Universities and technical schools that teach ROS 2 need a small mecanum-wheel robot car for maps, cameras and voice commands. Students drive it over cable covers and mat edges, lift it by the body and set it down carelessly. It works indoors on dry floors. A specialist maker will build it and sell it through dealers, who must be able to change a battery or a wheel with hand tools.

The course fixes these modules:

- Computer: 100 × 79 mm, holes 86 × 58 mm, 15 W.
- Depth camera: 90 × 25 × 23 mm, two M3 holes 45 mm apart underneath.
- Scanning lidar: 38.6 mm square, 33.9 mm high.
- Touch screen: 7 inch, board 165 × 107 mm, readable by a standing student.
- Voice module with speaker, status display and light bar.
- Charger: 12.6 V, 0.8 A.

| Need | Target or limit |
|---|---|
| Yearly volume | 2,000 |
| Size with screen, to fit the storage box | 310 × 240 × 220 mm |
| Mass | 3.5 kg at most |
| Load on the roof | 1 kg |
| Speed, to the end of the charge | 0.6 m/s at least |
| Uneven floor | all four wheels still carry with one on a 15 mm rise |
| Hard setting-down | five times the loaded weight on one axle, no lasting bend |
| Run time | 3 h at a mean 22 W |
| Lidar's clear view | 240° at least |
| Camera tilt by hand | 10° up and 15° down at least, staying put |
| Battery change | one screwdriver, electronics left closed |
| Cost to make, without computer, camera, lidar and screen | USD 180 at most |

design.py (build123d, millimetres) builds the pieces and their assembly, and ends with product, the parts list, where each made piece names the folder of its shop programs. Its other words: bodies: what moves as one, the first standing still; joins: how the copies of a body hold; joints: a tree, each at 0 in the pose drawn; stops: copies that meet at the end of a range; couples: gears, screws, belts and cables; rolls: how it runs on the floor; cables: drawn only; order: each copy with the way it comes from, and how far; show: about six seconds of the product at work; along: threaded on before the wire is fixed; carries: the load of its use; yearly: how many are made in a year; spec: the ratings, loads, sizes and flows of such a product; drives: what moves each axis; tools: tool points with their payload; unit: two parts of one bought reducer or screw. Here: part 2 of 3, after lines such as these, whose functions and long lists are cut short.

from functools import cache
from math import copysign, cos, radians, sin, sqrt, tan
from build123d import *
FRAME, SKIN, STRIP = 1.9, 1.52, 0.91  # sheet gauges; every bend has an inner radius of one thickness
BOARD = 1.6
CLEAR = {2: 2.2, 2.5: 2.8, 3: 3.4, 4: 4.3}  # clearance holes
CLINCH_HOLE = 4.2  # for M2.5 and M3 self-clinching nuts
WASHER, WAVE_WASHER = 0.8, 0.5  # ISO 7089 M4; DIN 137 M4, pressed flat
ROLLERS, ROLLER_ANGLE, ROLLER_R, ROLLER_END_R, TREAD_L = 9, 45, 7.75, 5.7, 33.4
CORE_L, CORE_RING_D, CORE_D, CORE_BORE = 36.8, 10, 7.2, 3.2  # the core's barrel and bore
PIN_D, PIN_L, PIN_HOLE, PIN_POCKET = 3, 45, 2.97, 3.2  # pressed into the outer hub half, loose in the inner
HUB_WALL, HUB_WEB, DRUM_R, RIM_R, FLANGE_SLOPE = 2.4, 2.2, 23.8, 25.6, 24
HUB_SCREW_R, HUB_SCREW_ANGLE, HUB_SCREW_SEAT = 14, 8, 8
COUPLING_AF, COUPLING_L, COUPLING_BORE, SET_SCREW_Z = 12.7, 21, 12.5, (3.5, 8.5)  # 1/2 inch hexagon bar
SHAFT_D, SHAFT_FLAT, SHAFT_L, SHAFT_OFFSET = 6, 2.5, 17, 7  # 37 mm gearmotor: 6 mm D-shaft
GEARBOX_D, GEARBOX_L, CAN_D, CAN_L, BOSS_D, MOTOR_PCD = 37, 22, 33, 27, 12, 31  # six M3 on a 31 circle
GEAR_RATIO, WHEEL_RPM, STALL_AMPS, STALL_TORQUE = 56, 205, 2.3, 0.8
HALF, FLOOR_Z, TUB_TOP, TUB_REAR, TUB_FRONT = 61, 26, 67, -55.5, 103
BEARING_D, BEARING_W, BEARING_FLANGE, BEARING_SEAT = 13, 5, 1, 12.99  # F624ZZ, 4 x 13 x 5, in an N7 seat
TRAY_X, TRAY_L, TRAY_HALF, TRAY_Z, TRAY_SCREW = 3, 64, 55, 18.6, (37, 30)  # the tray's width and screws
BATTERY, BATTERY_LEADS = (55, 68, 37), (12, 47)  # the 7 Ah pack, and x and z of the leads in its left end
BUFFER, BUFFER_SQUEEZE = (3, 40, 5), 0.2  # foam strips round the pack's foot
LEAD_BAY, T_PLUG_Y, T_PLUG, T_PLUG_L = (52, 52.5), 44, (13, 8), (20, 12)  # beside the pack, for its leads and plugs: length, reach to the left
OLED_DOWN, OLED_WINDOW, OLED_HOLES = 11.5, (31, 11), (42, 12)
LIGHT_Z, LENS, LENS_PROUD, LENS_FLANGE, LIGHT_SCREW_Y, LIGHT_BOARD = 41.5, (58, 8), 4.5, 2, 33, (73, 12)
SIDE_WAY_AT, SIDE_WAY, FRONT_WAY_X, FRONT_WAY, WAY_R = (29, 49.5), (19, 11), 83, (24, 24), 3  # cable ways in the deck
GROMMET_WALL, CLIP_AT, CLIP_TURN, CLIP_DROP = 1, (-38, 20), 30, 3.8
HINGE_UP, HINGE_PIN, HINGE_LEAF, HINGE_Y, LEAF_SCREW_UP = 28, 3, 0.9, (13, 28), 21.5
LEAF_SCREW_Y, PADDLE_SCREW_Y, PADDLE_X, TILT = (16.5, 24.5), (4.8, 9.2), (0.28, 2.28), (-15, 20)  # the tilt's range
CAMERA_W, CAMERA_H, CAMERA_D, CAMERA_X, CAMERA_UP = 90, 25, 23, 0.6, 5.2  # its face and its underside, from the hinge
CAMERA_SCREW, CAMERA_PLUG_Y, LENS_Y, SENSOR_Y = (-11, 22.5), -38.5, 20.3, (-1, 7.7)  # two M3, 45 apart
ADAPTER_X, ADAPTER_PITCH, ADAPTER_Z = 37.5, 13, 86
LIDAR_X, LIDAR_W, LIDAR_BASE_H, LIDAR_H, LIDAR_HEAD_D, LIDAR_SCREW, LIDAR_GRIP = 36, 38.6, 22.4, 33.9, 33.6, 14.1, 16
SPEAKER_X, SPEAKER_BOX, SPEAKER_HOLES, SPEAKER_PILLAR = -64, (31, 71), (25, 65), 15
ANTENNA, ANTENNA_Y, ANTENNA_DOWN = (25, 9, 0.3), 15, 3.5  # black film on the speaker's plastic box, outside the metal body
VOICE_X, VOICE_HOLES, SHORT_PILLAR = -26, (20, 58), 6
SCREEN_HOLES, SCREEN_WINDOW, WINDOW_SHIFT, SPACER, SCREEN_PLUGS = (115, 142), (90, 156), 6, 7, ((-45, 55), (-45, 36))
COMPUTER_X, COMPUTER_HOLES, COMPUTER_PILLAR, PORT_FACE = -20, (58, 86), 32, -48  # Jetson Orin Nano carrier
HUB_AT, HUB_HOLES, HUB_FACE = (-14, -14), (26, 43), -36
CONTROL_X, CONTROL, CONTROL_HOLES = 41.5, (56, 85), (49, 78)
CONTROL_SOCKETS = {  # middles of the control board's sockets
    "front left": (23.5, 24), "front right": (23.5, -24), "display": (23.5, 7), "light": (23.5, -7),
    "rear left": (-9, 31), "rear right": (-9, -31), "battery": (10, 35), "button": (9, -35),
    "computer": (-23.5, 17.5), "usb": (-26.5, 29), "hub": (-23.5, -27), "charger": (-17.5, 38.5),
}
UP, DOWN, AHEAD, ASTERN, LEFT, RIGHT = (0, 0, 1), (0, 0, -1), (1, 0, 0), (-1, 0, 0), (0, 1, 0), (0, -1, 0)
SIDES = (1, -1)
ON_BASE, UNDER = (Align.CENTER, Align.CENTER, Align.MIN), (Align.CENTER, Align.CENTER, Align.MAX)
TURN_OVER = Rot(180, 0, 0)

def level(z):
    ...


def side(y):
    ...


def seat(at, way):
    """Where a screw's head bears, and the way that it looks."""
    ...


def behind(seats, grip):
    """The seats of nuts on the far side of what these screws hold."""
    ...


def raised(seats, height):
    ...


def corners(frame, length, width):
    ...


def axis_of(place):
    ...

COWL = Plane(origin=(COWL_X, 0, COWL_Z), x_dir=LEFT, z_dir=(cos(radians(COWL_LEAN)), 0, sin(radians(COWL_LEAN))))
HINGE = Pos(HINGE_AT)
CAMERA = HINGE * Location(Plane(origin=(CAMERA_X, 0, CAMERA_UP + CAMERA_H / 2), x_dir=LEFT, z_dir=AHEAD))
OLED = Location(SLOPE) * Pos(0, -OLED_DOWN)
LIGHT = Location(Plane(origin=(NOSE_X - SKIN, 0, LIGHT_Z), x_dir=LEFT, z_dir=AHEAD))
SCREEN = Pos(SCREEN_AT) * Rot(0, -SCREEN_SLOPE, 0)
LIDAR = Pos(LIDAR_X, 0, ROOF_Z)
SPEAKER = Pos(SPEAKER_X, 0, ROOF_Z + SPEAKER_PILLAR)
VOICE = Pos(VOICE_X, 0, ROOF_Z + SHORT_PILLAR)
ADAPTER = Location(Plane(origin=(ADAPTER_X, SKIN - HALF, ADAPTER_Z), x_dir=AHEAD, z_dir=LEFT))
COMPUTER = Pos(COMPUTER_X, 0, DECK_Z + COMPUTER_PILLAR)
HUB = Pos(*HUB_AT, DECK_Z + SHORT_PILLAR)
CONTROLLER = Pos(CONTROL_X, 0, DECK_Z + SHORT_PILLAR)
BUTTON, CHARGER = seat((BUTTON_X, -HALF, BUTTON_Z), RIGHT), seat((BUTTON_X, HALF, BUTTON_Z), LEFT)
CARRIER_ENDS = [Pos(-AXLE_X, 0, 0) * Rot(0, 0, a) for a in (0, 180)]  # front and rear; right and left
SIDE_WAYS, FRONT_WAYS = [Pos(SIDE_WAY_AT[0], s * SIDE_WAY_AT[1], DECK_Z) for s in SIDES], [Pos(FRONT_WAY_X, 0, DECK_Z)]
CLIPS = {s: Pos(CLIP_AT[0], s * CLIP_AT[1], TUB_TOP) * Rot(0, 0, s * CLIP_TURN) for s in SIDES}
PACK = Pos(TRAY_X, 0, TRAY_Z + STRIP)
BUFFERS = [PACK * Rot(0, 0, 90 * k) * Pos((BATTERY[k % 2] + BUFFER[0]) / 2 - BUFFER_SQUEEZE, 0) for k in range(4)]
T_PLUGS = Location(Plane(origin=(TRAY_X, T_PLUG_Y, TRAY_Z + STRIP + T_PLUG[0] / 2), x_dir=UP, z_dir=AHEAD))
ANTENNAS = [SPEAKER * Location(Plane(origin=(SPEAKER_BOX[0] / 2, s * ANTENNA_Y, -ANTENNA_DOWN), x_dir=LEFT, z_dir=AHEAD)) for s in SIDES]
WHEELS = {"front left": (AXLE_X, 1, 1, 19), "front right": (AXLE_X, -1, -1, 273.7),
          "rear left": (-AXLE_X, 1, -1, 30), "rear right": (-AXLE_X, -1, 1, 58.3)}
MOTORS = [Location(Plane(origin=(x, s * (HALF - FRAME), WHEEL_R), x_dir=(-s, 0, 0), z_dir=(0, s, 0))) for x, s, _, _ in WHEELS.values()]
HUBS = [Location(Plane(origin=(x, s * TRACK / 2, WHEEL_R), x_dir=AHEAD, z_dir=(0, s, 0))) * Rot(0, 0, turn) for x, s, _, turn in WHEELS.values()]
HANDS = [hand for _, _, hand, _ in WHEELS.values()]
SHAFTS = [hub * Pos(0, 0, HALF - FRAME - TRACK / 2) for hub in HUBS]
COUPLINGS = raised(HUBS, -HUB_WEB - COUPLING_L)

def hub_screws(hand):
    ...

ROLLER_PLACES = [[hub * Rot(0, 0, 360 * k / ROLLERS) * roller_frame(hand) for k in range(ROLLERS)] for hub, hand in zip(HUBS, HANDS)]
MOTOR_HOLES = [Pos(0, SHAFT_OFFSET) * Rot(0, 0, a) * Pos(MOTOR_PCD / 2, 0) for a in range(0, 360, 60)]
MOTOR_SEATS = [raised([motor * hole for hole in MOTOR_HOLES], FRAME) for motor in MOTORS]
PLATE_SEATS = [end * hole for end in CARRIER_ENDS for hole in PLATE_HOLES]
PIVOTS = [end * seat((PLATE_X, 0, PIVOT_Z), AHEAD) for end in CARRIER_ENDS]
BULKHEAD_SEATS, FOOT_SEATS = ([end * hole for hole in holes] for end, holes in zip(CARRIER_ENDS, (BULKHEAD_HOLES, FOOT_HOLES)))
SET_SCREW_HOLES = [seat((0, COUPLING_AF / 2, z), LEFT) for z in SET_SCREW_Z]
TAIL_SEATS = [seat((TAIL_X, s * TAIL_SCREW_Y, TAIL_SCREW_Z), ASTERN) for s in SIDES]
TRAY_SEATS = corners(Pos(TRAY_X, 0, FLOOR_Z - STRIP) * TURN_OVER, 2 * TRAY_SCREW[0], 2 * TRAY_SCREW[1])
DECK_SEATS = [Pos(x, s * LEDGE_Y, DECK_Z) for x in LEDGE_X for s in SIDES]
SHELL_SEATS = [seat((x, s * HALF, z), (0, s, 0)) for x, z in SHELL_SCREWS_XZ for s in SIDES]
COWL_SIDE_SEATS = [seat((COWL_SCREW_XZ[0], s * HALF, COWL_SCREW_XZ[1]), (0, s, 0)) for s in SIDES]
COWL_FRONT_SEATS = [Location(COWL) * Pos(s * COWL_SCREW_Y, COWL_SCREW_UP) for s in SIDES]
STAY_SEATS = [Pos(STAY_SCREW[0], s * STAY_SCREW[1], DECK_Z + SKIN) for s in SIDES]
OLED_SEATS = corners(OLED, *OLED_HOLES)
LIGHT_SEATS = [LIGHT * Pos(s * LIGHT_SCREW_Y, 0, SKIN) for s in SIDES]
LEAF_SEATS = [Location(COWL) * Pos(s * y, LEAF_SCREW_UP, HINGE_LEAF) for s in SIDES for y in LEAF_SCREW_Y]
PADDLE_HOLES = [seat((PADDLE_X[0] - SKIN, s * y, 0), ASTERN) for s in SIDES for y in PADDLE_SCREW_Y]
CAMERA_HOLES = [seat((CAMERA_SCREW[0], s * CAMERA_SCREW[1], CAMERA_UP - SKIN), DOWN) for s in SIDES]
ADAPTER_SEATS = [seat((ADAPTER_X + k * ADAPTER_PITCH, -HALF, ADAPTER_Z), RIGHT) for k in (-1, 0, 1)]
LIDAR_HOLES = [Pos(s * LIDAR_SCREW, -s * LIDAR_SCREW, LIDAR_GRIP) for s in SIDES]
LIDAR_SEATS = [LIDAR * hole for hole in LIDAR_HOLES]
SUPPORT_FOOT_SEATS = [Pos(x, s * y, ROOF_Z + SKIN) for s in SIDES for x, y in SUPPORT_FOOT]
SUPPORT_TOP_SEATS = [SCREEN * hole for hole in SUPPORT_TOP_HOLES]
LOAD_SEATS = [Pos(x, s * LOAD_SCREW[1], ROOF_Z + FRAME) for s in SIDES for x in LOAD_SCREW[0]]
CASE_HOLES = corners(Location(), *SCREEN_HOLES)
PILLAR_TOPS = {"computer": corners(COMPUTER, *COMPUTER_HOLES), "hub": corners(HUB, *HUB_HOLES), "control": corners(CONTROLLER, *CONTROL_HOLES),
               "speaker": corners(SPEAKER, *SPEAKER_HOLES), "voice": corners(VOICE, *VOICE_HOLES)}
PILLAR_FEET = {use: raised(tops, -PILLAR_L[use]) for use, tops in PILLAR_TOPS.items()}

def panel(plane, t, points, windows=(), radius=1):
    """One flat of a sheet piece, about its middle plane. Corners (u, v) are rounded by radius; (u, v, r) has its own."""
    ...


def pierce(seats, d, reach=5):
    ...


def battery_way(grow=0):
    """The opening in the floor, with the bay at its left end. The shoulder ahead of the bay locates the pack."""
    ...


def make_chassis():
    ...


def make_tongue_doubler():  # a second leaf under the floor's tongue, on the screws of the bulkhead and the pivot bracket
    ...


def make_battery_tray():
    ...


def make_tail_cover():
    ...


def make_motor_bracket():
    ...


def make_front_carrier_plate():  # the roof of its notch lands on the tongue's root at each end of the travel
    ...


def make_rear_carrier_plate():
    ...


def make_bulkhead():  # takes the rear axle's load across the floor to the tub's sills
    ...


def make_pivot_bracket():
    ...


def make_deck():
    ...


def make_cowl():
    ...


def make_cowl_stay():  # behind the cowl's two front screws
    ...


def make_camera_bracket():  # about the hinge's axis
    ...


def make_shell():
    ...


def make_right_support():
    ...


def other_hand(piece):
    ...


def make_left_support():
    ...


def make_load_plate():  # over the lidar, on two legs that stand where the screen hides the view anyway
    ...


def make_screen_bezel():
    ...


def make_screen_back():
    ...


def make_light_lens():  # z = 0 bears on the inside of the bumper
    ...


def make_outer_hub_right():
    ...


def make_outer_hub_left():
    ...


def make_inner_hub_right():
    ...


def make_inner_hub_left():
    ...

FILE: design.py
def make_roller_core():
    with BuildPart() as core:
        with BuildSketch(Plane.XZ):
            Polygon((CORE_BORE / 2, 0), (CORE_D / 2, 0), (CORE_D / 2, TREAD_L / 2), (CORE_RING_D / 2, TREAD_L / 2), (CORE_RING_D / 2, CORE_L / 2 - 0.3),
                    (CORE_RING_D / 2 - 0.3, CORE_L / 2), (CORE_BORE / 2 + 0.3, CORE_L / 2), (CORE_BORE / 2, CORE_L / 2 - 0.3), align=None)
            mirror(about=Plane.XZ)
        revolve(axis=Axis.Z)
    return core.part


def make_roller_tread():
    with BuildPart() as tread:
        with BuildSketch(Plane.XZ):
            with BuildLine():
                crown = ThreePointArc((ROLLER_END_R, -TREAD_L / 2), (ROLLER_R, 0), (ROLLER_END_R, TREAD_L / 2))
                Polyline(crown @ 1, (CORE_D / 2, TREAD_L / 2), (CORE_D / 2, -TREAD_L / 2), crown @ 0)
            make_face()
        revolve(axis=Axis.Z)
    return tread.part


def make_coupling():  # z = 0 faces the motor
    corner = COUPLING_AF / sqrt(3)
    with BuildPart() as coupling:
        with BuildSketch():
            RegularPolygon(corner, 6)
        extrude(amount=COUPLING_L)
        with BuildSketch(Plane.XZ):  # reamed for the 6 mm D-shaft, tapped M4 beyond
            Polygon((SHAFT_D / 2 + 0.3, 0), (corner - 1, 0), (corner + 0.1, 1.1), (corner + 0.1, COUPLING_L - 1.1), (corner - 1, COUPLING_L), (2, COUPLING_L), (2, COUPLING_BORE + 0.6),
                    (SHAFT_D / 2, COUPLING_BORE), (SHAFT_D / 2, 0.3), align=None)
        revolve(axis=Axis.Z, mode=Mode.INTERSECT)
        pierce(SET_SCREW_HOLES, 3, COUPLING_AF / 2)  # tapped M3
    return coupling.part


# ---------------------------------------------------------------- the maker's circuit boards, bare
def make_control_board():
    with BuildPart() as board:
        with BuildSketch():
            RectangleRounded(*CONTROL, 3)
            with GridLocations(*CONTROL_HOLES, 2, 2):
                Circle(1.35, mode=Mode.SUBTRACT)
        extrude(amount=BOARD)
    return board.part


def make_light_board():
    with BuildPart() as board:
        with BuildSketch():
            RectangleRounded(*LIGHT_BOARD, 2)
            with GridLocations(2 * LIGHT_SCREW_Y, 1, 2, 1):
                Circle(1.35, mode=Mode.SUBTRACT)
        extrude(amount=BOARD)
    return board.part


# ---------------------------------------------------------------- bought: gearmotor; z runs out along the shaft from the mounting face
CAN_END = -GEARBOX_L - CAN_L
ENCODER_Z = CAN_END - 1 - BOARD
MOTOR_SOCKET = Location(Plane(origin=(0, SHAFT_OFFSET + 16, ENCODER_Z - 2.4), x_dir=AHEAD, z_dir=LEFT))


def block(x0, y0, z0, x1, y1, z1, mode=Mode.ADD):
    with Locations((x0, y0, z0)):
        Box(x1 - x0, y1 - y0, z1 - z0, align=Align.MIN, mode=mode)


def round_bar(d, z0, z1, at=(0, 0), mode=Mode.ADD):
    with Locations((*at, z0)):
        Cylinder(d / 2, z1 - z0, align=ON_BASE, mode=mode)


def make_gearmotor():
    centre = (0, SHAFT_OFFSET)
    with BuildPart() as case:
        round_bar(GEARBOX_D, -GEARBOX_L, 0, centre)
        round_bar(CAN_D, CAN_END, -GEARBOX_L, centre)
        fillet(case.edges().filter_by(GeomType.CIRCLE).filter_by(lambda e: e.radius > CAN_D / 2), 0.6)
        round_bar(BOSS_D, 0, 4.5)
        round_bar(10, CAN_END - 1, CAN_END, centre)
        round_bar(SHAFT_D + 0.06, -7, 4.5, mode=Mode.SUBTRACT)
        round_bar(11.4, -10.1, -6.9, mode=Mode.SUBTRACT)
        round_bar(3.06, CAN_END - 1, -6.9, centre, Mode.SUBTRACT)
        round_bar(22.6, CAN_END + 4.9, -GEARBOX_L - 4.9, centre, Mode.SUBTRACT)
        pierce(MOTOR_HOLES, 3, 4)
    return case.part


def make_output_shaft():
    with BuildPart() as shaft:
        round_bar(SHAFT_D, -7, SHAFT_L)
        chamfer(shaft.edges().sort_by(Axis.Z)[-1], 0.4)
        round_bar(10.6, -10, -7)
        block(-SHAFT_D, SHAFT_FLAT, 5, SHAFT_D, SHAFT_D, SHAFT_L, Mode.SUBTRACT)
    return shaft.part


def make_motor_rotor():  # armature and shaft
    with BuildPart() as rotor:
        round_bar(3, ENCODER_Z - 1, -7)
        round_bar(22, CAN_END + 5, -GEARBOX_L - 5)
        round_bar(14, ENCODER_Z - 4.5, ENCODER_Z - 1)  # the encoder's 11-line magnet ring
    return rotor.part


def make_encoder_board():
    with BuildPart() as board:
        round_bar(CAN_D - 1, ENCODER_Z, ENCODER_Z + BOARD, (0, SHAFT_OFFSET))
        round_bar(5, ENCODER_Z, ENCODER_Z + BOARD, (0, SHAFT_OFFSET), Mode.SUBTRACT)
        block(-7, SHAFT_OFFSET + 9, ENCODER_Z - 4.8, 7, SHAFT_OFFSET + 16, ENCODER_Z)
        socket(MOTOR_SOCKET, "Motor plug")
        with Locations((0, SHAFT_OFFSET, ENCODER_Z)), PolarLocations(9, 2, 225, 180):  # Hall sensors, a quarter turn apart
            Box(1.6, 4, 4, align=UNDER)
    return board.part


# ---------------------------------------------------------------- bought: plugs; z = 0 at the socket's mouth
PLUGS = {  # shell: width, height, depth; grip: width, height, length; tail: diameter, length
    "USB plug": ((12, 4.5, 8.5), (15.5, 7.5, 16), (5, 6)),
    "Micro-B plug": ((6.9, 1.8, 4.5), (10.6, 7, 16), (4.5, 7)),
    "USB-C plug": ((8.3, 2.5, 6), (11.5, 6.5, 11), (6, 20)),
    "DisplayPort plug": ((16, 4.7, 8), (19, 10, 40), (6.5, 10)),
    "HDMI plug": ((14, 4.5, 6), (19, 10, 24), (6.5, 10)),
    "Motor plug": ((12.4, 3.2, 4.5), (13.8, 4.4, 2), (3, 0.5)),
}
DC_PLUG_L, ANGLE_PLUG = 24, (6, 30)
PLUG_GRIP = 0.04  # by which a socket's springs close on its plug


def mouth(place, kind, grip=0):
    width, height, _ = PLUGS[kind][0]
    with BuildSketch(Plane(place)) as ring:
        RectangleRounded(width - grip, height - grip, 0.6)
        with Locations((0, 0.1 * height)):  # the tongue, which keys it
            Rectangle(0.8 * width, 0.3 * height, mode=Mode.SUBTRACT)
    return ring.sketch


def socket(place, kind):
    extrude(mouth(place, kind, PLUG_GRIP), PLUGS[kind][0][2], dir=-axis_of(place), mode=Mode.SUBTRACT)


def plug_tail(place, kind):
    return place * Pos(0, 0, PLUGS[kind][1][2] + PLUGS[kind][2][1])


def make_plug(kind):
    (_, _, depth), (width, height, length), (d, tail) = PLUGS[kind]
    with BuildPart() as plug:
        with BuildSketch():
            RectangleRounded(width, height, 0.3 * height)
        extrude(amount=length)
        extrude(mouth(Location(), kind), depth, dir=DOWN)
        if kind == "USB-C plug":
            with BuildSketch(level(length)):
                RectangleRounded(width, height, 0.3 * height)
            with BuildSketch(level(length + tail)):
                RectangleRounded(d, d, 0.45 * d)
            loft()
        else:
            round_bar(d, length, length + tail)
    return plug.part


def make_angle_plug():  # its lead leaves along -x
    z, reach = ANGLE_PLUG
    with BuildPart() as plug:
        with BuildSketch(level(z)), Locations((-6.5, 0)):
            RectangleRounded(25, 7, 3)
        extrude(amount=z, both=True)
        fillet(plug.edges().group_by(Axis.Z)[-1], 2.5)
        with Locations(Pos(-17, 0, z) * Rot(0, -90, 0)):
            Cone(3, 2.1, reach - 17, align=ON_BASE)
        extrude(mouth(Location(), "USB-C plug"), PLUGS["USB-C plug"][0][2], dir=DOWN)
    return plug.part


def angle_tail(place):
    return place * seat((-ANGLE_PLUG[1], 0, ANGLE_PLUG[0]), ASTERN)


def make_receiver():  # of the wireless gamepad, in a spare port of the computer
    with BuildPart() as receiver:
        with BuildSketch():
            RectangleRounded(14.5, 6.5, 1.5)
        extrude(amount=7)
        fillet(receiver.edges().group_by(Axis.Z)[-1], 1)
        extrude(mouth(Location(), "USB plug"), PLUGS["USB plug"][0][2], dir=DOWN)
    return receiver.part


def make_dc_plug():  # 5.5 x 2.5 barrel
    with BuildPart() as plug:
        round_bar(5.5, -9, 0)
        round_bar(9, 0, DC_PLUG_L - 7)
        with Locations((0, 0, DC_PLUG_L - 7)):
            Cone(3.2, 2.2, 7, align=ON_BASE)
    return plug.part


# ---------------------------------------------------------------- bought: computer, hub and small boards
def rear_port(x, y, z):
    return Location(Plane(origin=(x, y, BOARD + z), x_dir=RIGHT, z_dir=ASTERN))


PORTS = {"power": rear_port(PORT_FACE, 43, 6), "video": rear_port(PORT_FACE, 25.5, 3.5), "type C": rear_port(PORT_FACE, -44.5, 2),
         "left low": rear_port(PORT_FACE, 5.5, 3.8), "left high": rear_port(PORT_FACE, 5.5, 12.2),
         "right low": rear_port(PORT_FACE, -11.5, 3.8), "right high": rear_port(PORT_FACE, -11.5, 12.2)}
HUB_PORTS = {f"{name} {tier}": rear_port(HUB_FACE, y, z) for name, y in (("left", 12), ("right", -13)) for tier, z in (("low", 3.8), ("high", 12.2))}
VOICE_PORT = Location(Plane(origin=(0, -33, BOARD + 2), x_dir=AHEAD, z_dir=RIGHT))
UPLINK_PORT = Location(Plane(origin=(0, 25.5, BOARD + 2), x_dir=AHEAD, z_dir=LEFT))
CONTROL_PORT = CONTROLLER * rear_port(-CONTROL[0] / 2 - 0.2, CONTROL_SOCKETS["usb"][1], 1.4)
RADIO_PORTS = [seat((28, s * 3, -2.8), AHEAD) for s in SIDES]
SCREEN_PORTS = [Pos(x, y, 0) * Rot(0, 0, 90) * TURN_OVER for x, y in SCREEN_PLUGS]
CAMERA_PORT = Pos(CAMERA_PLUG_Y, 0, 1.5 - CAMERA_D) * Rot(0, 0, 90) * TURN_OVER


def bare_board(x0, x1, width, holes):
    with BuildSketch() as board:
        with Locations(((x0 + x1) / 2, 0)):
            RectangleRounded(x1 - x0, width, 2)
        with GridLocations(*holes, 2, 2):
            Circle(1.35, mode=Mode.SUBTRACT)
    extrude(board.sketch, BOARD)


def make_computer():
    with BuildPart() as computer:
        bare_board(PORT_FACE + 2, PORT_FACE + 81, 100, COMPUTER_HOLES)
        block(-19, -35, BOARD, 27, 35, 8)  # the module in its socket
        block(-2, -11, -3.6, RADIO_PORTS[0].position.X, 11, 0)  # Wi-Fi card with two antenna sockets
        block(-15, -29, 8, 26, 29, 28)  # heat sink and fan shroud
        with Locations((5.5, 0, 15)), GridLocations(1, 4, 1, 13):
            Box(41, 2.2, 9, mode=Mode.SUBTRACT)
        round_bar(36, 22, 28, (5.5, 0), Mode.SUBTRACT)
        round_bar(16, 22, 27.5, (5.5, 0))
        with Locations((5.5, 0, 25)), PolarLocations(12, 9):
            Box(10, 4, 0.8, rotation=(40, 0, 0))
        block(-25.5, -49.5, BOARD, 25.5, -44.5, BOARD + 2.5)  # 40-pin header
        with Locations((0, -47, BOARD + 2.5)), GridLocations(2.54, 2.54, 20, 2):
            Box(0.64, 0.64, 6, align=ON_BASE)
    return computer.part


def make_computer_ports():
    shells = (("power", 9, 11, 14), ("video", 17.4, 6.8, 14), ("left low", 14.4, 15.8, 17), ("right low", 14.4, 15.8, 17), ("type C", 9.2, 3.8, 7.5))
    with BuildPart() as ports:
        block(PORT_FACE + 3, -48, BOARD, PORT_FACE + 7, 47, BOARD + 0.4)
        for name, width, height, depth in shells:
            y = PORTS[name].position.Y
            block(PORT_FACE, y - width / 2, BOARD, PORT_FACE + depth, y + width / 2, BOARD + height)
        block(PORT_FACE, -37, BOARD, PORT_FACE + 21, -21, BOARD + 13.5)  # network
        block(PORT_FACE, -35, BOARD + 3.5, PORT_FACE + 14, -23, BOARD + 11.5, Mode.SUBTRACT)
        block(PORT_FACE, -32, BOARD + 1.2, PORT_FACE + 14, -26, BOARD + 3.5, Mode.SUBTRACT)
        pierce([PORTS["power"]], 5.5, 9)
        for name, place in list(PORTS.items())[1:]:
            socket(place, {"video": "DisplayPort plug", "type C": "USB-C plug"}.get(name, "USB plug"))
    return ports.part


def make_usb_hub():
    with BuildPart() as hub:
        bare_board(HUB_FACE + 2, HUB_FACE + 52, 50, HUB_HOLES)
        block(-10, -5, BOARD, 0, 5, BOARD + 1)
        block(-4.6, 18, BOARD, 4.6, UPLINK_PORT.position.Y, BOARD + 3.9)
        socket(UPLINK_PORT, "USB-C plug")
        block(10, -15, BOARD, 15, -7, BOARD + 6)  # 5 V socket
        round_bar(6.3, BOARD, BOARD + 7.7, (8, 8))
    return hub.part


def make_hub_ports():
    with BuildPart() as ports:
        block(HUB_FACE + 3, -13, BOARD, HUB_FACE + 7, 12, BOARD + 0.4)
        for name in ("left low", "right low"):
            y = HUB_PORTS[name].position.Y
            block(HUB_FACE, y - 7.2, BOARD, HUB_FACE + 17, y + 7.2, BOARD + 15.8)
        for place in HUB_PORTS.values():
            socket(place, "USB plug")
    return ports.part


def make_usb_socket():  # on the control board; z = 0 at its mouth
    with BuildPart() as shell:
        block(-3.9, -1.4, -5.5, 3.9, 1.4, 0)
        socket(Location(), "Micro-B plug")
    return shell.part


def make_antenna():
    with BuildPart() as antenna:
        with BuildSketch():
            RectangleRounded(*ANTENNA[:2], 1)
        extrude(amount=ANTENNA[2])
    return antenna.part


def make_voice_board():
    with BuildPart() as board:
        bare_board(-13, 13, 65, VOICE_HOLES)
        block(-4.6, -33, BOARD, 4.6, -25.5, BOARD + 3.9)
        socket(VOICE_PORT, "USB-C plug")
        block(-6, -5, BOARD, 2, 3, BOARD + 1)
        for x, y, length, width, height in ((7, 20, 4, 3, 1.2), (7, -8, 4, 3, 1.2), (-6, 16, 5, 4, 1.6), (6, 8, 3, 4, 2.2), (-8, -14, 3, 5, 1), (0, 26, 4, 3, 1.5)):
            with Locations((x, y, BOARD)):
                Box(length, width, height, align=ON_BASE)
    return board.part


def make_speaker_socket():
    with BuildPart() as body:
        block(-3, -24.5, BOARD, 6, -18, BOARD + 5.2)
        block(-3, -23.5, BOARD + 1, -1, -19, BOARD + 4.2, Mode.SUBTRACT)
    return body.part


def make_speaker():  # z = 0 under its four ears
    with BuildPart() as speaker:
        bare_board(-SPEAKER_BOX[0] / 2, SPEAKER_BOX[0] / 2, SPEAKER_BOX[1], SPEAKER_HOLES)
        with BuildSketch(level(1.5 - SPEAKER_PILLAR)):
            RectangleRounded(*SPEAKER_BOX, 2)
            with GridLocations(*SPEAKER_BOX, 2, 2):
                RectangleRounded(14, 14, 3.5, mode=Mode.SUBTRACT)
        extrude(amount=SPEAKER_PILLAR + 1)
        with BuildSketch(level(2.5)):
            SlotOverall(45, 27, rotation=90)
            with Locations((9, -26.5)):  # slot beside the cone
                SlotOverall(7, 1.8, rotation=20)
        extrude(amount=-1.6, mode=Mode.SUBTRACT)
        with BuildSketch(level(0.9)):  # surround and dust cap
            SlotOverall(41, 23, rotation=90)
            SlotOverall(36, 18, rotation=90, mode=Mode.SUBTRACT)
            Circle(7)
        extrude(amount=1.1)
    return speaker.part


def make_lidar_adapter():  # z = 0 on the shell's wall
    with BuildPart() as adapter:
        block(-18, -8, 3, 18, 8, 3 + BOARD)
        block(9, -8, 3 + BOARD, 17, 1, 8)
        block(-18, -4.5, 3 + BOARD, -11, 4.5, 7.8)
        for k in (-1, 0, 1):
            round_bar(5, 0, 3, (k * ADAPTER_PITCH, 0))
            round_bar(2.5, 0, 4.2, (k * ADAPTER_PITCH, 0), Mode.SUBTRACT)
    return adapter.part


def make_display():  # z = 0 on the bumper's outer face
    with BuildPart() as display:
        block(-23.5, -8.5, -SKIN - 3.7, 23.5, 8.5, -SKIN - 2.5)
        block(-17.5, -6.2, -SKIN - 2.5, 17.5, 6.2, -SKIN - 0.8)
        block(-5, -2, -SKIN - 7, 5, 2, -SKIN - 3.7)
        for post in corners(Location(), *OLED_HOLES):
            round_bar(4, -SKIN - 2.5, -SKIN, tuple(post.position)[:2])
        pierce(corners(Location(), *OLED_HOLES), 2, 6)
    return display.part


def make_screen():  # its board, ears and sockets
    z = SKIN + SPACER
    with BuildPart() as screen:
        with BuildSketch(level(z)):
            Rectangle(107, 165)
            with GridLocations(1, SCREEN_HOLES[1], 1, 2):
                RectangleRounded(SCREEN_HOLES[0] + 5.5, 8, 2)
            with Locations(*CASE_HOLES):
                Circle(1.6, mode=Mode.SUBTRACT)
        extrude(amount=BOARD)
        block(-46, -82.5, z + BOARD, 54, 82.5, z + BOARD + 6.5)
        for (x, y), place, kind in zip(SCREEN_PLUGS, SCREEN_PORTS, ("HDMI plug", "USB-C plug")):
            width, height, _ = PLUGS[kind][0]
            block(x - height / 2 - 1, y - width / 2 - 1, place.position.Z, x + height / 2 + 1, y + width / 2 + 1, z)
            socket(place, kind)
    return screen.part


# ---------------------------------------------------------------- bought: sensors and hinges
def make_lidar_base():
    half = LIDAR_W / 2
    with BuildPart() as base:
        with BuildSketch():
            RectangleRounded(LIDAR_W, LIDAR_W, 2.5)
        extrude(amount=LIDAR_BASE_H)
        chamfer(base.edges().group_by(Axis.Z)[-1], 0.4)
        with BuildSketch(level(LIDAR_BASE_H - 3)):  # seam under the lid
            Rectangle(LIDAR_W, LIDAR_W)
            RectangleRounded(LIDAR_W - 0.8, LIDAR_W - 0.8, 2.1, mode=Mode.SUBTRACT)
        extrude(amount=0.4, mode=Mode.SUBTRACT)
        block(half - 1.2, -8, 0, half, 9, 7.2, Mode.SUBTRACT)
        block(-3, -half, 3, 5.5, 3 - half, 8, Mode.SUBTRACT)  # socket
        pierce([seat((half - 1.2, -1.5, 4), AHEAD)], 1.2, 2)  # pinhole in the front recess
        for s in SIDES:  # slits in the rear and the left face
            block(-half, s * 8 - 0.6, 0, 0.6 - half, s * 8 + 0.6, 7, Mode.SUBTRACT)
            block(s * 8 - 0.6, half - 0.6, 0, s * 8 + 0.6, half, 7, Mode.SUBTRACT)
        round_bar(8.06, LIDAR_BASE_H - 4, LIDAR_BASE_H, mode=Mode.SUBTRACT)
        round_bar(20.4, LIDAR_BASE_H - 9.1, LIDAR_BASE_H - 3.9, mode=Mode.SUBTRACT)
        with Locations(*raised(LIDAR_HOLES, LIDAR_BASE_H - LIDAR_GRIP)):
            CounterBoreHole(CLEAR[2] / 2, 2.2, LIDAR_BASE_H - LIDAR_GRIP, LIDAR_BASE_H)
    return base.part


def make_lidar_socket():
    with BuildPart() as body:
        block(-3, 0.5 - LIDAR_W / 2, 3, 5.5, 3 - LIDAR_W / 2, 8)
        block(-2, -LIDAR_W / 2, 4, 4.5, 2.5 - LIDAR_W / 2, 7, Mode.SUBTRACT)
    return body.part


def make_lidar_head():
    with BuildPart() as head:
        round_bar(LIDAR_HEAD_D, LIDAR_BASE_H + 0.3, LIDAR_H)
        fillet(head.edges().sort_by(Axis.Z)[-1], 0.6)
        round_bar(8, LIDAR_BASE_H - 4, LIDAR_BASE_H + 0.3)
        round_bar(20, LIDAR_BASE_H - 9, LIDAR_BASE_H - 4)
        with BuildSketch(level(LIDAR_H)):
            Circle(2.5)
            with PolarLocations(9.5, 7):
                SlotOverall(9, 1.8, rotation=40)
            with PolarLocations(14, 7, 38):
                Circle(0.6)
        extrude(amount=-0.4, mode=Mode.SUBTRACT)
    return head.part


CAMERA_GLASS, CAMERA_SEAM = (84.5, 19), 15.5
CAMERA_THREADS = [Pos(s * CAMERA_SCREW[1], -CAMERA_H / 2, CAMERA_SCREW[0] - CAMERA_X) * Rot(90, 0, 0) for s in SIDES]


def make_camera():  # z looks ahead from its face, x to the left
    with BuildPart() as camera:
        with BuildSketch():
            SlotOverall(CAMERA_W, CAMERA_H)
        extrude(amount=-CAMERA_SEAM)
        chamfer(camera.edges().group_by(Axis.Z)[0], 0.4)
        fillet(camera.edges().group_by(Axis.Z)[-1], 1)
        with BuildSketch(level(-CAMERA_SEAM)):
            SlotOverall(CAMERA_W - 1, CAMERA_H - 1)
        extrude(amount=CAMERA_SEAM - CAMERA_D, taper=6)
        with BuildSketch():
            SlotOverall(*CAMERA_GLASS)
        extrude(amount=-2.2, mode=Mode.SUBTRACT)
        with Locations((0, CAMERA_H / 2, -11)), GridLocations(2.6, 1, 25, 1):  # cooling slits
            Box(1.2, 2, 6, mode=Mode.SUBTRACT)
        block(-CAMERA_W / 2, -6.2, -CAMERA_D, CAMERA_PLUG_Y + 3.7, 6.2, 1.5 - CAMERA_D, Mode.SUBTRACT)
        socket(CAMERA_PORT, "USB-C plug")
        pierce(CAMERA_THREADS, 3, 5)
    return camera.part


def make_camera_glass():
    with BuildPart() as glass:
        with BuildSketch(level(-2.2)):
            SlotOverall(*CAMERA_GLASS)
            with GridLocations(2 * LENS_Y, 1, 2, 1):
                Circle(6, mode=Mode.SUBTRACT)
            with Locations(*[(y, 0) for y in SENSOR_Y]):
                Circle(3.2, mode=Mode.SUBTRACT)
            with Locations((-8.5, 0)):
                SlotOverall(4.5, 2.2, rotation=90, mode=Mode.SUBTRACT)
        extrude(amount=2)
    return glass.part


def make_camera_lens(d):
    with BuildPart() as lens:
        with BuildSketch(Plane.XZ):
            with BuildLine():
                dome = RadiusArc((0, 1.3), (0.2 * d, 0.9), 0.3 * d)
                Polyline(dome @ 1, (0.3 * d, 0.6), (0.33 * d, 1.2), (d / 2, 1.7), (d / 2, 0), (0, 0), dome @ 0)
            make_face()
        revolve(axis=Axis.Z)
    return lens.part


def sector(y, length, start, sweep):
    """A wedge about the hinge's axis, turning the way that the camera nods."""
    with BuildSketch(side(y)) as wedge:
        Polygon((0, 0), *[(3.2 * cos(radians(a)), -3.2 * sin(radians(a))) for a in (start, start + sweep / 2, start + sweep)], align=None)
        Circle(HINGE_PIN / 2 + HINGE_LEAF, mode=Mode.INTERSECT)
    return extrude(wedge.sketch, length, dir=LEFT, mode=Mode.PRIVATE)

@cache
def make_left_hinge_leaf():
    (y0, y1), r = HINGE_Y, HINGE_PIN / 2
    face = Plane(HINGE.inverse() * Location(COWL))
    with BuildPart() as leaf:
        panel(face.offset(HINGE_LEAF / 2), HINGE_LEAF, [(y0, HINGE_UP, 0), (y0, LEAF_SCREW_UP - 3.2, 3), (y1, LEAF_SCREW_UP - 3.2, 3), (y1, HINGE_UP, 0)])
        with BuildSketch(side(y1)):
            Circle(r + HINGE_LEAF)
            Circle(r, mode=Mode.SUBTRACT)
        extrude(amount=y1 - y0)
        add(sector(y1, 1, 160 + TILT[0] - 40, 40))  # the two stops
        add(sector(y1, 1, 200 + TILT[1], 40))
        pierce([seat((0, y1, 0), LEFT)], HINGE_PIN, 1.5)
        pierce([HINGE.inverse() * s for s in LEAF_SEATS], CLEAR[2], 2)
        pierce([Location(face) * Pos(sum(LEAF_SCREW_Y) / 2, LEAF_SCREW_UP, HINGE_LEAF)], CLEAR[2], 2)  # a spare hole between the screws
    return leaf.part


@cache
def make_left_hinge_pin():
    y0, y1 = HINGE_Y
    with BuildPart() as pin:
        block(PADDLE_X[0], 2, -2.2, PADDLE_X[1], y0 - 0.05, 2.2)
        with BuildSketch(side(y1 + 1.05)):
            Circle(HINGE_PIN / 2)
        extrude(amount=y1 + 1.1 - y0)
        with BuildSketch(side(y1 + 2)):
            Circle(HINGE_PIN / 2 + HINGE_LEAF)
        extrude(amount=0.95)
        add(sector(y1 + 0.05, 1, 160, 40))
        pierce(PADDLE_HOLES, 2, 4)
    return pin.part


def make_right_hinge_leaf():
    return other_hand(make_left_hinge_leaf())


def make_right_hinge_pin():
    return other_hand(make_left_hinge_pin())


# ---------------------------------------------------------------- bought: supply
BUTTON_L, CHARGER_L = 19, 14


def make_battery():  # six 18650 cells in a sleeve
    with BuildPart() as battery:
        with BuildSketch(Plane.XZ), Locations((0, BATTERY[2] / 2)):
            RectangleRounded(BATTERY[0], BATTERY[2], 7)
        extrude(amount=BATTERY[1] / 2, both=True)
        fillet(battery.faces().filter_by(Axis.Y).edges(), 1.5)
    return battery.part


def make_battery_pad():  # drawn as squeezed
    with BuildPart() as pad:
        Box(20, 40, TUB_TOP - TRAY_Z - STRIP - BATTERY[2], align=UNDER)
    return pad.part


def make_battery_buffer():
    with BuildPart() as buffer:
        Box(*BUFFER, align=ON_BASE)
    return buffer.part


def make_t_plug(female):  # T-plug pair between the pack and the car's lead; z = 0 where they meet
    with BuildPart() as plug:
        with BuildSketch():
            RectangleRounded(*T_PLUG, 1)
        extrude(amount=-T_PLUG_L[0] if female else T_PLUG_L[1])
        with BuildSketch():
            for x, turn in ((-3, 0), (3.5, 90)):
                with Locations((x, 0)):
                    Rectangle(4, 1 - PLUG_GRIP * female, rotation=turn)
        extrude(amount=-7.5, mode=Mode.SUBTRACT if female else Mode.ADD)
    return plug.part


def edging(way, t):  # z = 0 on top of the sheet; way(grow) is the hole's outline
    with BuildPart() as ring:
        for z, height, grow in ((GROMMET_WALL, GROMMET_WALL, GROMMET_WALL), (0, t, 0), (-t, GROMMET_WALL, GROMMET_WALL)):
            with BuildSketch(level(z)):
                add(way(grow))
                add(way(-GROMMET_WALL), mode=Mode.SUBTRACT)
            extrude(amount=-height)
    return ring.part


def make_grommet(length, width):
    return edging(lambda grow: RectangleRounded(length + 2 * grow, width + 2 * grow, WAY_R + grow, mode=Mode.PRIVATE), SKIN)


def make_battery_edging():
    return edging(battery_way, FRAME)


def make_cable_clip():  # hangs under the deck, so that a rear motor's lead flexes between it and the motor
    with BuildPart() as clip:
        Box(12, 12, 1.4, align=UNDER)
        with BuildSketch(Plane.YZ), Locations((0, -CLIP_DROP)):
            Circle(2.6)
            Circle(1.55, mode=Mode.SUBTRACT)
            Rectangle(2, 3, align=(Align.CENTER, Align.MAX), mode=Mode.SUBTRACT)
        extrude(amount=3, both=True)
    return clip.part


def make_button_body():
    with BuildPart() as body:
        Cone(7, 6.2, 1.6, align=ON_BASE)
        round_bar(12, -10, 0)
        round_bar(10, -BUTTON_L, -10)
        round_bar(10, 0.4, 1.6, mode=Mode.SUBTRACT)
    return body.part


def make_button_ring():
    with BuildPart() as ring:
        round_bar(10, 0.4, 1.8)
        round_bar(7.6, 0.4, 1.8, mode=Mode.SUBTRACT)
    return ring.part


def make_button_cap():
    with BuildPart() as cap:
        round_bar(7.6, 0.4, 3.2)
        fillet(cap.edges().sort_by(Axis.Z)[-1], 0.6)
    return cap.part


def make_charging_socket():  # takes a 4.0 x 1.7 barrel; on the left wall
    with BuildPart() as jack:
        round_bar(10, 0, 2)
        round_bar(8, -8, 0)
        round_bar(6.5, -CHARGER_L, -8)
        round_bar(4.2, -7, 2, mode=Mode.SUBTRACT)
        round_bar(1.65, -7, 0.5)
    return jack.part


# ---------------------------------------------------------------- bought: standard parts
PAN_HEADS = {2: (4, 1.6), 2.5: (5, 2.1), 3: (5.6, 2.4), 4: (8, 3.1), 2.2: (4.2, 1.83), 2.9: (5.5, 2.41)}
NUTS = {2: (4, 1.6), 2.5: (5, 2), 4: (7, 3.2), 8: (10, 2), 12: (14, 2.5)}
PILLAR_AF, PILLAR_STUD = 4.7, 5


def cross_recess(d, top):
    for turn in (0, 90):
        with BuildSketch(Plane.XZ.rotated((0, 0, turn))) as wing:
            Polygon((-0.3 * d, top), (-0.08 * d, top - 0.24 * d), (0.08 * d, top - 0.24 * d), (0.3 * d, top), align=None)
        extrude(wing.sketch, 0.07 * d, both=True, mode=Mode.SUBTRACT)


def make_screw(d, length, tapping=False):
    (head, high), point = PAN_HEADS[d], (0.09 * d, 0.8 * d) if tapping else (0.38 * d, 0.12 * d)
    with BuildPart() as screw:
        with BuildSketch(Plane.XZ):
            with BuildLine():
                crown = TangentArc((head / 2, 0.42 * high), (0.29 * head, high), tangent=(0, 1))
                Polyline(crown @ 1, (0, high), (0, -length), (point[0], -length), (d / 2, point[1] - length), (d / 2, 0), (head / 2, 0), crown @ 0)
            make_face()
        revolve(axis=Axis.Z)
        cross_recess(head, high)
    return screw.part


def make_countersunk_screw():
    with BuildPart() as screw:
        Cone(1.25, 2.35, 1.1, align=UNDER)
        round_bar(2.5, -5, -1.1)
        cross_recess(4.7, 0)
    return screw.part


def make_set_screw():
    with BuildPart() as screw:
        round_bar(3, -4, 0)
        chamfer(screw.edges().sort_by(Axis.Z)[0], 0.35)
        with BuildSketch():
            RegularPolygon(0.75, 6, major_radius=False)
        extrude(amount=-1.5, mode=Mode.SUBTRACT)
    return screw.part


def make_nut(d, locking=False):
    flats, high = NUTS[d]
    with BuildPart() as nut:
        with BuildSketch():
            RegularPolygon(flats / 2, 6, major_radius=False)
        extrude(amount=high)
        if locking:
            with Locations((0, 0, high)):
                Cone(3.3, 2.8, 1.8, align=ON_BASE)
        Hole(d / 2)
    return nut.part


def make_clinch_nut(d):
    with BuildPart() as nut:
        round_bar(6.3, 0, 1.5)
        round_bar(CLINCH_HOLE, -0.9, 0)
        Hole(d / 2)
    return nut.part


def make_ring(outer, bore, high):
    with BuildPart() as ring:
        round_bar(outer, 0, high)
        Hole(bore / 2)
    return ring.part


def make_pillar(length):  # z = 0 at its shoulder
    with BuildPart() as pillar:
        with BuildSketch():
            RegularPolygon(PILLAR_AF / 2, 6, major_radius=False)
        extrude(amount=length)
        round_bar(2.5, -PILLAR_STUD, 0)
        round_bar(2.5, length - 5, length, mode=Mode.SUBTRACT)
    return pillar.part


def make_roller_pin():
    with BuildPart() as pin:
        round_bar(PIN_D, 0, PIN_L)
        chamfer(pin.edges().filter_by(GeomType.CIRCLE), 0.3)
    return pin.part


def make_bearing_outer():
    with BuildPart() as ring:
        round_bar(BEARING_D, 0, BEARING_W)
        round_bar(BEARING_D + 2, 0, BEARING_FLANGE)
        for z in (0, BEARING_W - 0.3):  # shields
            round_bar(10.6, z, z + 0.3, mode=Mode.SUBTRACT)
        Hole(6.96 / 2)
    return ring.part


# ---------------------------------------------------------------- where the copies stand: piece, use, places
def by_wheel(spots):
    return {name: p if isinstance(p, list) else [p] for name, p in zip(WHEELS, spots)}


def of_hand(spots, hand):
    return {name: [p] for name, p, h in zip(WHEELS, spots, HANDS) if h == hand}


INNER_HUBS = [hub * TURN_OVER for hub in HUBS]
ON_DECK, ON_ROOF = ("computer", "hub", "control"), ("speaker", "voice")
SPOTS = {
    "Gearmotor": by_wheel(MOTORS), "Encoder board": by_wheel(MOTORS), "Output shaft": by_wheel(SHAFTS),
    "Motor rotor": by_wheel([m * Pos(0, SHAFT_OFFSET) for m in MOTORS]), "Motor plug": by_wheel([m * MOTOR_SOCKET for m in MOTORS]),
    "Coupling": by_wheel(COUPLINGS), "Set screw": by_wheel([[c * seat((0, SHAFT_FLAT + 4, z), LEFT) for z in SET_SCREW_Z] for c in COUPLINGS]),
    "Outer hub right": of_hand(HUBS, 1), "Outer hub left": of_hand(HUBS, -1), "Inner hub right": of_hand(INNER_HUBS, 1), "Inner hub left": of_hand(INNER_HUBS, -1),
    "Roller core": by_wheel(ROLLER_PLACES), "Roller tread": by_wheel(ROLLER_PLACES), "Roller pin": by_wheel([raised(r, -PIN_L / 2) for r in ROLLER_PLACES]),
    "Hub screw": by_wheel([raised([hub * s for s in hub_screws(hand)], HUB_SCREW_SEAT) for hub, hand in zip(HUBS, HANDS)]),
    "Wheel screw": by_wheel(raised(HUBS, HUB_WEB + WAVE_WASHER)), "Wave washer": by_wheel(raised(HUBS, HUB_WEB)),
    "Washer": {"inner": PIVOTS, "outer": raised(PIVOTS, WASHER + BEARING_W)},
    "Pivot bolt": {"pivot": behind(PIVOTS, FRAME)}, "Locknut": {"pivot": raised(PIVOTS, 2 * WASHER + BEARING_W)},
    "Screw M3x5": {**by_wheel(MOTOR_SEATS), "camera": [HINGE * s for s in CAMERA_HOLES]},
    "Screw M3x8": {"bulkhead": BULKHEAD_SEATS, "feet": FOOT_SEATS},
    "Screw M3x6": {"plates": PLATE_SEATS, "tail": TAIL_SEATS, "tray": TRAY_SEATS, "deck": DECK_SEATS, "shell": SHELL_SEATS,
                   "cowl side": COWL_SIDE_SEATS, "cowl front": COWL_FRONT_SEATS, "stay": STAY_SEATS, "support foot": SUPPORT_FOOT_SEATS, "support top": SUPPORT_TOP_SEATS,
                   "load plate": LOAD_SEATS},
    "Clinch nut M3": {"plates": behind(PLATE_SEATS, 2 * FRAME), "bulkhead": behind(BULKHEAD_SEATS, 3 * FRAME), "feet": behind(FOOT_SEATS, 3 * FRAME),
                      "tail": behind(TAIL_SEATS, SKIN + FRAME), "tray": behind(TRAY_SEATS, STRIP + FRAME),
                      "deck": behind(DECK_SEATS, SKIN + FRAME), "shell": behind(SHELL_SEATS, 2 * SKIN), "cowl side": behind(COWL_SIDE_SEATS, 2 * SKIN),
                      "cowl front": behind(COWL_FRONT_SEATS, 2 * SKIN), "stay": behind(STAY_SEATS, 2 * SKIN),
                      "support foot": behind(SUPPORT_FOOT_SEATS, 2 * SKIN), "support top": behind(SUPPORT_TOP_SEATS, 2 * SKIN),
                      "load plate": behind(LOAD_SEATS, FRAME + SKIN)},
    "Clinch nut M2.5": {use: behind(feet, SKIN) for use, feet in PILLAR_FEET.items()},
    "Long pillar": {"computer": PILLAR_FEET["computer"]}, "Speaker pillar": {"speaker": PILLAR_FEET["speaker"]},
    "Short pillar": {use: PILLAR_FEET[use] for use in ("hub", "control", "voice")},
    "Screw M2.5x6": {use: raised(tops, BOARD) for use, tops in PILLAR_TOPS.items()},
    "Screw M2.5x8": {"light": LIGHT_SEATS}, "Nut M2.5": {"light": behind(LIGHT_SEATS, SKIN + LENS_FLANGE + BOARD)},
    "Countersunk screw": {"adapter": ADAPTER_SEATS},
    "Screw M2x5": {"display": OLED_SEATS}, "Hinge screw": {"leaves": LEAF_SEATS}, "Screw M2x4": {"paddles": [HINGE * s for s in PADDLE_HOLES]}, "Screw M2x20": {"lidar": LIDAR_SEATS},
    "Nut M2": {"leaves": behind(LEAF_SEATS, HINGE_LEAF + SKIN), "lidar": behind(LIDAR_SEATS, LIDAR_GRIP + SKIN)},
    "Case screw": {"case": [SCREEN * hole * TURN_OVER for hole in CASE_HOLES]}, "Spacer": {"case": raised([SCREEN * hole for hole in CASE_HOLES], SKIN)},
    "USB plug": {"touch": [COMPUTER * PORTS["left high"]], "uplink": [COMPUTER * PORTS["left low"]], "control": [COMPUTER * PORTS["right high"]],
                 "voice": [HUB * HUB_PORTS["right high"]], "camera": [HUB * HUB_PORTS["right low"]], "lidar": [HUB * HUB_PORTS["left high"]]},
    "Angle plug": {"voice": [VOICE * VOICE_PORT], "uplink": [HUB * UPLINK_PORT], "touch": [SCREEN * SCREEN_PORTS[1]]},
}


def places(piece, *uses):
    return [p for use, spots in SPOTS[piece].items() for p in spots if not uses or use in uses]


def copies(piece, *uses):
    owners = [use for use, spots in SPOTS[piece].items() for _ in spots]
    return [f"{piece}-{k + 1}" for k, use in enumerate(owners) if not uses or use in uses]


def at(spots, shape):
    return [place * shape for place in spots]


if __name__ == "__main__":
    assembly = Compound(children=[
        Location() * make_chassis(),  # Chassis-1
        Location() * make_tongue_doubler(),  # Tongue doubler-1
        Pos(TRAY_X, 0, 0) * make_battery_tray(),  # Battery tray-1
        Location() * make_tail_cover(),  # Tail cover-1
        *at(CARRIER_ENDS, make_motor_bracket()),  # Motor bracket
        CARRIER_ENDS[0] * make_front_carrier_plate(),  # Front carrier plate-1
        CARRIER_ENDS[1] * make_rear_carrier_plate(),  # Rear carrier plate-1
        CARRIER_ENDS[0] * make_bulkhead(),  # Bulkhead-1
        CARRIER_ENDS[1] * make_pivot_bracket(),  # Pivot bracket-1
        *at(raised(PIVOTS, WASHER), make_bearing_outer()),  # Bearing outer ring
        *at(raised(PIVOTS, WASHER), make_ring(6.9, 4, BEARING_W)),  # Bearing inner ring
        Location() * make_deck(),  # Deck-1
        Location() * make_cowl(),  # Cowl-1
        Location() * make_cowl_stay(),  # Cowl stay-1
        Location() * make_shell(),  # Shell-1
        Location() * make_right_support(),  # Right support-1
        Location() * make_left_support(),  # Left support-1
        Location() * make_load_plate(),  # Load plate-1
        SCREEN * make_screen_bezel(),  # Screen bezel-1
        SCREEN * make_screen_back(),  # Screen back-1
        SCREEN * make_screen(),  # Screen-1
        LIGHT * make_light_lens(),  # Light lens-1
        LIGHT * Pos(0, 0, -LENS_FLANGE - BOARD) * make_light_board(),  # Light board-1
        OLED * make_display(),  # Display-1
        HINGE * make_camera_bracket(),  # Camera bracket-1
        HINGE * make_left_hinge_leaf(),  # Left hinge leaf-1
        HINGE * make_left_hinge_pin(),  # Left hinge pin-1
        HINGE * make_right_hinge_leaf(),  # Right hinge leaf-1
        HINGE * make_right_hinge_pin(),  # Right hinge pin-1
        CAMERA * make_camera(),  # Camera-1
        CAMERA * make_camera_glass(),  # Camera glass-1
        *at([CAMERA * Pos(s * LENS_Y, 0, -2.2) for s in SIDES], make_camera_lens(12)),  # Large lens
        *at([CAMERA * Pos(y, 0, -2.2) for y in SENSOR_Y], make_camera_lens(6.4)),  # Small lens
        LIDAR * make_lidar_base(),  # Lidar base-1
        LIDAR * make_lidar_socket(),  # Lidar socket-1
        LIDAR * make_lidar_head(),  # Lidar head-1
        ADAPTER * make_lidar_adapter(),  # Lidar adapter-1
        SPEAKER * make_speaker(),  # Speaker-1
        *at(ANTENNAS, make_antenna()),  # Antenna
        VOICE * make_voice_board(),  # Voice board-1
        VOICE * make_speaker_socket(),  # Speaker socket-1
        COMPUTER * make_computer(),  # Computer-1
        COMPUTER * make_computer_ports(),  # Computer ports-1
        HUB * make_usb_hub(),  # USB hub-1
        HUB * make_hub_ports(),  # Hub ports-1
        CONTROLLER * make_control_board(),  # Control board-1
        CONTROL_PORT * make_usb_socket(),  # USB socket-1
        PACK * make_battery(),  # Battery-1
        *at(BUFFERS, make_battery_buffer()),  # Battery buffer
        Pos(TRAY_X + 10, 0, TUB_TOP) * make_battery_pad(),  # Battery pad-1
        T_PLUGS * make_t_plug(True),  # Pack plug-1
        T_PLUGS * make_t_plug(False),  # Supply plug-1
        *at(SIDE_WAYS, make_grommet(*SIDE_WAY)),  # Side grommet
        *at(FRONT_WAYS, make_grommet(*FRONT_WAY)),  # Front grommet
        Pos(TRAY_X, 0, FLOOR_Z + FRAME) * make_battery_edging(),  # Battery edging-1
        *at(CLIPS.values(), make_cable_clip()),  # Cable clip
        BUTTON * make_button_body(),  # Power switch-1
        BUTTON * make_button_ring(),  # Switch light ring-1
        BUTTON * make_button_cap(),  # Switch cap-1
        *at(behind([BUTTON], FRAME), make_nut(12)),  # Switch nut
        CHARGER * make_charging_socket(),  # Charging socket-1
        *at(behind([CHARGER], FRAME), make_nut(8)),  # Socket nut
        *at(places("Gearmotor"), make_gearmotor()),  # Gearmotor
        *at(places("Encoder board"), make_encoder_board()),  # Encoder board
        *at(places("Motor rotor"), make_motor_rotor()),  # Motor rotor
        *at(places("Output shaft"), make_output_shaft()),  # Output shaft
        *at(places("Coupling"), make_coupling()),  # Coupling
        *at(places("Outer hub right"), make_outer_hub_right()),  # Outer hub right
        *at(places("Outer hub left"), make_outer_hub_left()),  # Outer hub left
        *at(places("Inner hub right"), make_inner_hub_right()),  # Inner hub right
        *at(places("Inner hub left"), make_inner_hub_left()),  # Inner hub left
        *at(places("Roller core"), make_roller_core()),  # Roller core
        *at(places("Roller tread"), make_roller_tread()),  # Roller tread
        *at(places("Roller pin"), make_roller_pin()),  # Roller pin
        *at(places("Motor plug"), make_plug("Motor plug")),  # Motor plug
        *at(places("USB plug"), make_plug("USB plug")),  # USB plug
        COMPUTER * PORTS["power"] * make_dc_plug(),  # DC plug-1
        COMPUTER * PORTS["video"] * make_plug("DisplayPort plug"),  # DisplayPort plug-1
        SCREEN * SCREEN_PORTS[0] * make_plug("HDMI plug"),  # HDMI plug-1
        CONTROL_PORT * make_plug("Micro-B plug"),  # Micro-B plug-1
        COMPUTER * PORTS["right low"] * make_receiver(),  # Gamepad receiver-1
        CAMERA * CAMERA_PORT * make_plug("USB-C plug"),  # Camera plug-1
        *at(places("Angle plug"), make_angle_plug()),  # Angle plug
        *at(places("Long pillar"), make_pillar(COMPUTER_PILLAR)),  # Long pillar
        *at(places("Speaker pillar"), make_pillar(SPEAKER_PILLAR)),  # Speaker pillar
        *at(places("Short pillar"), make_pillar(SHORT_PILLAR)),  # Short pillar
        *at(places("Spacer"), make_ring(5.5, 3.2, SPACER)),  # Spacer
        *at(places("Set screw"), make_set_screw()),  # Set screw
        *at(places("Hub screw"), make_screw(2.2, 13, tapping=True)),  # Hub screw
        *at(places("Case screw"), make_screw(2.9, 16, tapping=True)),  # Case screw
        *at(places("Wheel screw"), make_screw(4, 12)),  # Wheel screw
        *at(places("Pivot bolt"), make_screw(4, 16)),  # Pivot bolt
        *at(places("Washer"), make_ring(9, 4.3, WASHER)),  # Washer
        *at(places("Wave washer"), make_ring(9, 4.3, WAVE_WASHER)),  # Wave washer
        *at(places("Locknut"), make_nut(4, locking=True)),  # Locknut
        *at(places("Screw M3x5"), make_screw(3, 5)),  # Screw M3x5
        *at(places("Screw M3x6"), make_screw(3, 6)),  # Screw M3x6
        *at(places("Screw M3x8"), make_screw(3, 8)),  # Screw M3x8
        *at(places("Screw M2.5x6"), make_screw(2.5, 6)),  # Screw M2.5x6
        *at(places("Screw M2.5x8"), make_screw(2.5, 8)),  # Screw M2.5x8
        *at(places("Countersunk screw"), make_countersunk_screw()),  # Countersunk screw
        *at(places("Screw M2x4"), make_screw(2, 4)),  # Screw M2x4
        *at(places("Screw M2x5"), make_screw(2, 5)),  # Screw M2x5
        *at(places("Hinge screw"), make_screw(2, 5)),  # Hinge screw
        *at(places("Screw M2x20"), make_screw(2, 20)),  # Screw M2x20
        *at(places("Clinch nut M3"), make_clinch_nut(3)),  # Clinch nut M3
        *at(places("Clinch nut M2.5"), make_clinch_nut(2.5)),  # Clinch nut M2.5
        *at(places("Nut M2.5"), make_nut(2.5)),  # Nut M2.5
        *at(places("Nut M2"), make_nut(2)),  # Nut M2
    ])


# ---------------------------------------------------------------- the pieces
GREY, DARK, BLACK = "#8b8c92 anodised aluminium", "#55565c anodised aluminium", "#2b2c30 plastic"
GEARMOTOR = f"JGB37-520 DC motor 12 V, {STALL_AMPS} A at stall, with 1:56 spur gearbox and Hall encoder"
COMPUTER_UNIT, HUB_UNIT, VOICE_UNIT = "Jetson Orin Nano developer kit 9-20 V 15 W with fan and Wi-Fi card", "USB 3 hub module, 4 ports, 5 V", "USB voice module 5 V 1 W with microphones"
CAMERA_UNIT, LIDAR_UNIT = "Dabai DCW2 depth camera USB 5 V 2.3 W", "T-mini Plus lidar 5 V 1.7 W with scan motor"
SWITCH_UNIT, BEARING_UNIT = "12 mm latching push switch 24 V 3 A with 12 V ring LED", "F624ZZ flanged ball bearing 4 x 13 x 5"
COARSE = {2: 0.4, 2.5: 0.45, 3: 0.5, 4: 0.7}


def thread(place, d, depth, male=False, pitch=None):
    """A thread that runs from a place down its z."""
    return {"male": male, "d": d, "pitch": pitch or COARSE[d], "from": list(place.position), "to": list((place * Pos(0, 0, -depth)).position)}


def made(name, material, finish, **more):
    return {name: {"folder": name.lower().replace(" ", "_"), "material": material, "finish": finish, **more}}


def bought(name, sold_as, material, finish, grams, *threads):
    return {name: {"bought": sold_as, "material": material, "finish": finish, "grams": grams, **({"threads": list(threads)} if threads else {})}}


def pillar(name, length, grams):
    return bought(name, f"brass hexagon pillar M2.5 x {length} male-female", "brass", "brass", grams, thread(Location(), 2.5, PILLAR_STUD, True), thread(Pos(0, 0, length), 2.5, 5))


def hinge(hand, s):
    sold_as = f"{hand.lower()}-hand torque hinge 0.1 N m with stops"
    paddles = [thread(hole * Pos(0, 0, -SKIN), 2, PADDLE_X[1] - PADDLE_X[0]) for hole in PADDLE_HOLES if s * hole.position.Y > 0]
    return {**bought(f"{hand} hinge leaf", sold_as, "stainless steel 304", "stainless steel", 2), **bought(f"{hand} hinge pin", sold_as, "stainless steel 304", "stainless steel", 1.7, *paddles)}


ALLOY, NYLON = "aluminium 5052-H32", "PA6-GF30"
PIECES = {
    **made("Chassis", ALLOY, DARK), **made("Battery tray", ALLOY, DARK), **made("Tail cover", ALLOY, GREY), **made("Motor bracket", ALLOY, DARK),
    **made("Front carrier plate", ALLOY, DARK), **made("Rear carrier plate", ALLOY, DARK), **made("Bulkhead", ALLOY, DARK), **made("Pivot bracket", ALLOY, DARK),
    **made("Deck", ALLOY, GREY), **made("Cowl", ALLOY, GREY), **made("Cowl stay", ALLOY, GREY), **made("Shell", ALLOY, GREY),
    **made("Right support", ALLOY, GREY), **made("Left support", ALLOY, GREY), **made("Load plate", ALLOY, GREY), **made("Screen back", ALLOY, DARK),
    **made("Camera bracket", "stainless steel 304", "stainless steel"), **made("Screen bezel", "ABS", "#7c7f8a plastic"), **made("Light lens", "PC", "white plastic"),
    **made("Outer hub right", NYLON, BLACK), **made("Outer hub left", NYLON, BLACK), **made("Inner hub right", NYLON, BLACK), **made("Inner hub left", NYLON, BLACK),
    **made("Roller core", "PA6", "white plastic"), **made("Roller tread", "TPU", "black rubber"),
    **made("Coupling", "brass C360", "brass", threads=[thread(Pos(0, 0, COUPLING_L), 4, COUPLING_L - COUPLING_BORE - 0.6), *[thread(hole, 3, (COUPLING_AF - SHAFT_D) / 2) for hole in SET_SCREW_HOLES]]),
    **made("Control board", "FR4", "black plastic"), **made("Light board", "FR4", "white plastic"), **made("Tongue doubler", ALLOY, DARK),
    **bought("Gearmotor", GEARMOTOR, "steel", "zinc steel", 118, *[thread(hole, 3, 4) for hole in MOTOR_HOLES]), **bought("Encoder board", GEARMOTOR, "FR4", "#1f6fb5 plastic", 4),
    **bought("Motor rotor", GEARMOTOR, "steel", "blackened steel", 30), **bought("Output shaft", GEARMOTOR, "steel", "steel", 8),
    **bought("Bearing outer ring", BEARING_UNIT, "bearing steel 100Cr6", "steel", 2.6), **bought("Bearing inner ring", BEARING_UNIT, "bearing steel 100Cr6", "steel", 0.9),
    **bought("Computer", COMPUTER_UNIT, "FR4", "black plastic", 145), **bought("Computer ports", COMPUTER_UNIT, "steel", "nickel", 30),
    **bought("USB hub", HUB_UNIT, "FR4", "black plastic", 12), **bought("Hub ports", HUB_UNIT, "steel", "nickel", 10),
    **bought("Voice board", VOICE_UNIT, "FR4", "#20302a plastic", 8), **bought("Speaker socket", VOICE_UNIT, "PA6", "white plastic", 0.3),
    **bought("Speaker", "boxed speaker 8 ohm 2 W, 71 x 31", "ABS", "black plastic", 30),
    **bought("Screen", "7 inch 1024 x 600 touch screen HDMI, USB 5 V 2.5 W", "glass", "#101418 plastic", 235),
    **bought("Display", "0.91 inch OLED module I2C 3.3 V", "FR4", "#10141c plastic", 4, *[thread(p, 2, 3.7) for p in corners(Pos(0, 0, -SKIN), *OLED_HOLES)]),
    **bought("Camera", CAMERA_UNIT, "aluminium", "#3a3b40 paint", 80, *[thread(p, 3, 5) for p in CAMERA_THREADS]), **bought("Camera glass", CAMERA_UNIT, "glass", "#241d18 plastic", 6),
    **bought("Large lens", CAMERA_UNIT, "glass", "#8e9699 plastic", 0.4), **bought("Small lens", CAMERA_UNIT, "glass", "#8e9699 plastic", 0.1),
    **bought("Lidar base", LIDAR_UNIT, "PC", "#1d1d20 plastic", 30), **bought("Lidar head", LIDAR_UNIT, "PC", "#0c0c0e plastic", 15),
    **bought("Lidar socket", LIDAR_UNIT, "PA6", "white plastic", 0.1),
    **bought("Antenna", "self-adhesive film antenna 2.4 and 5 GHz, 25 x 9, with 150 mm MHF4 lead", "PET", "black plastic", 0.6),
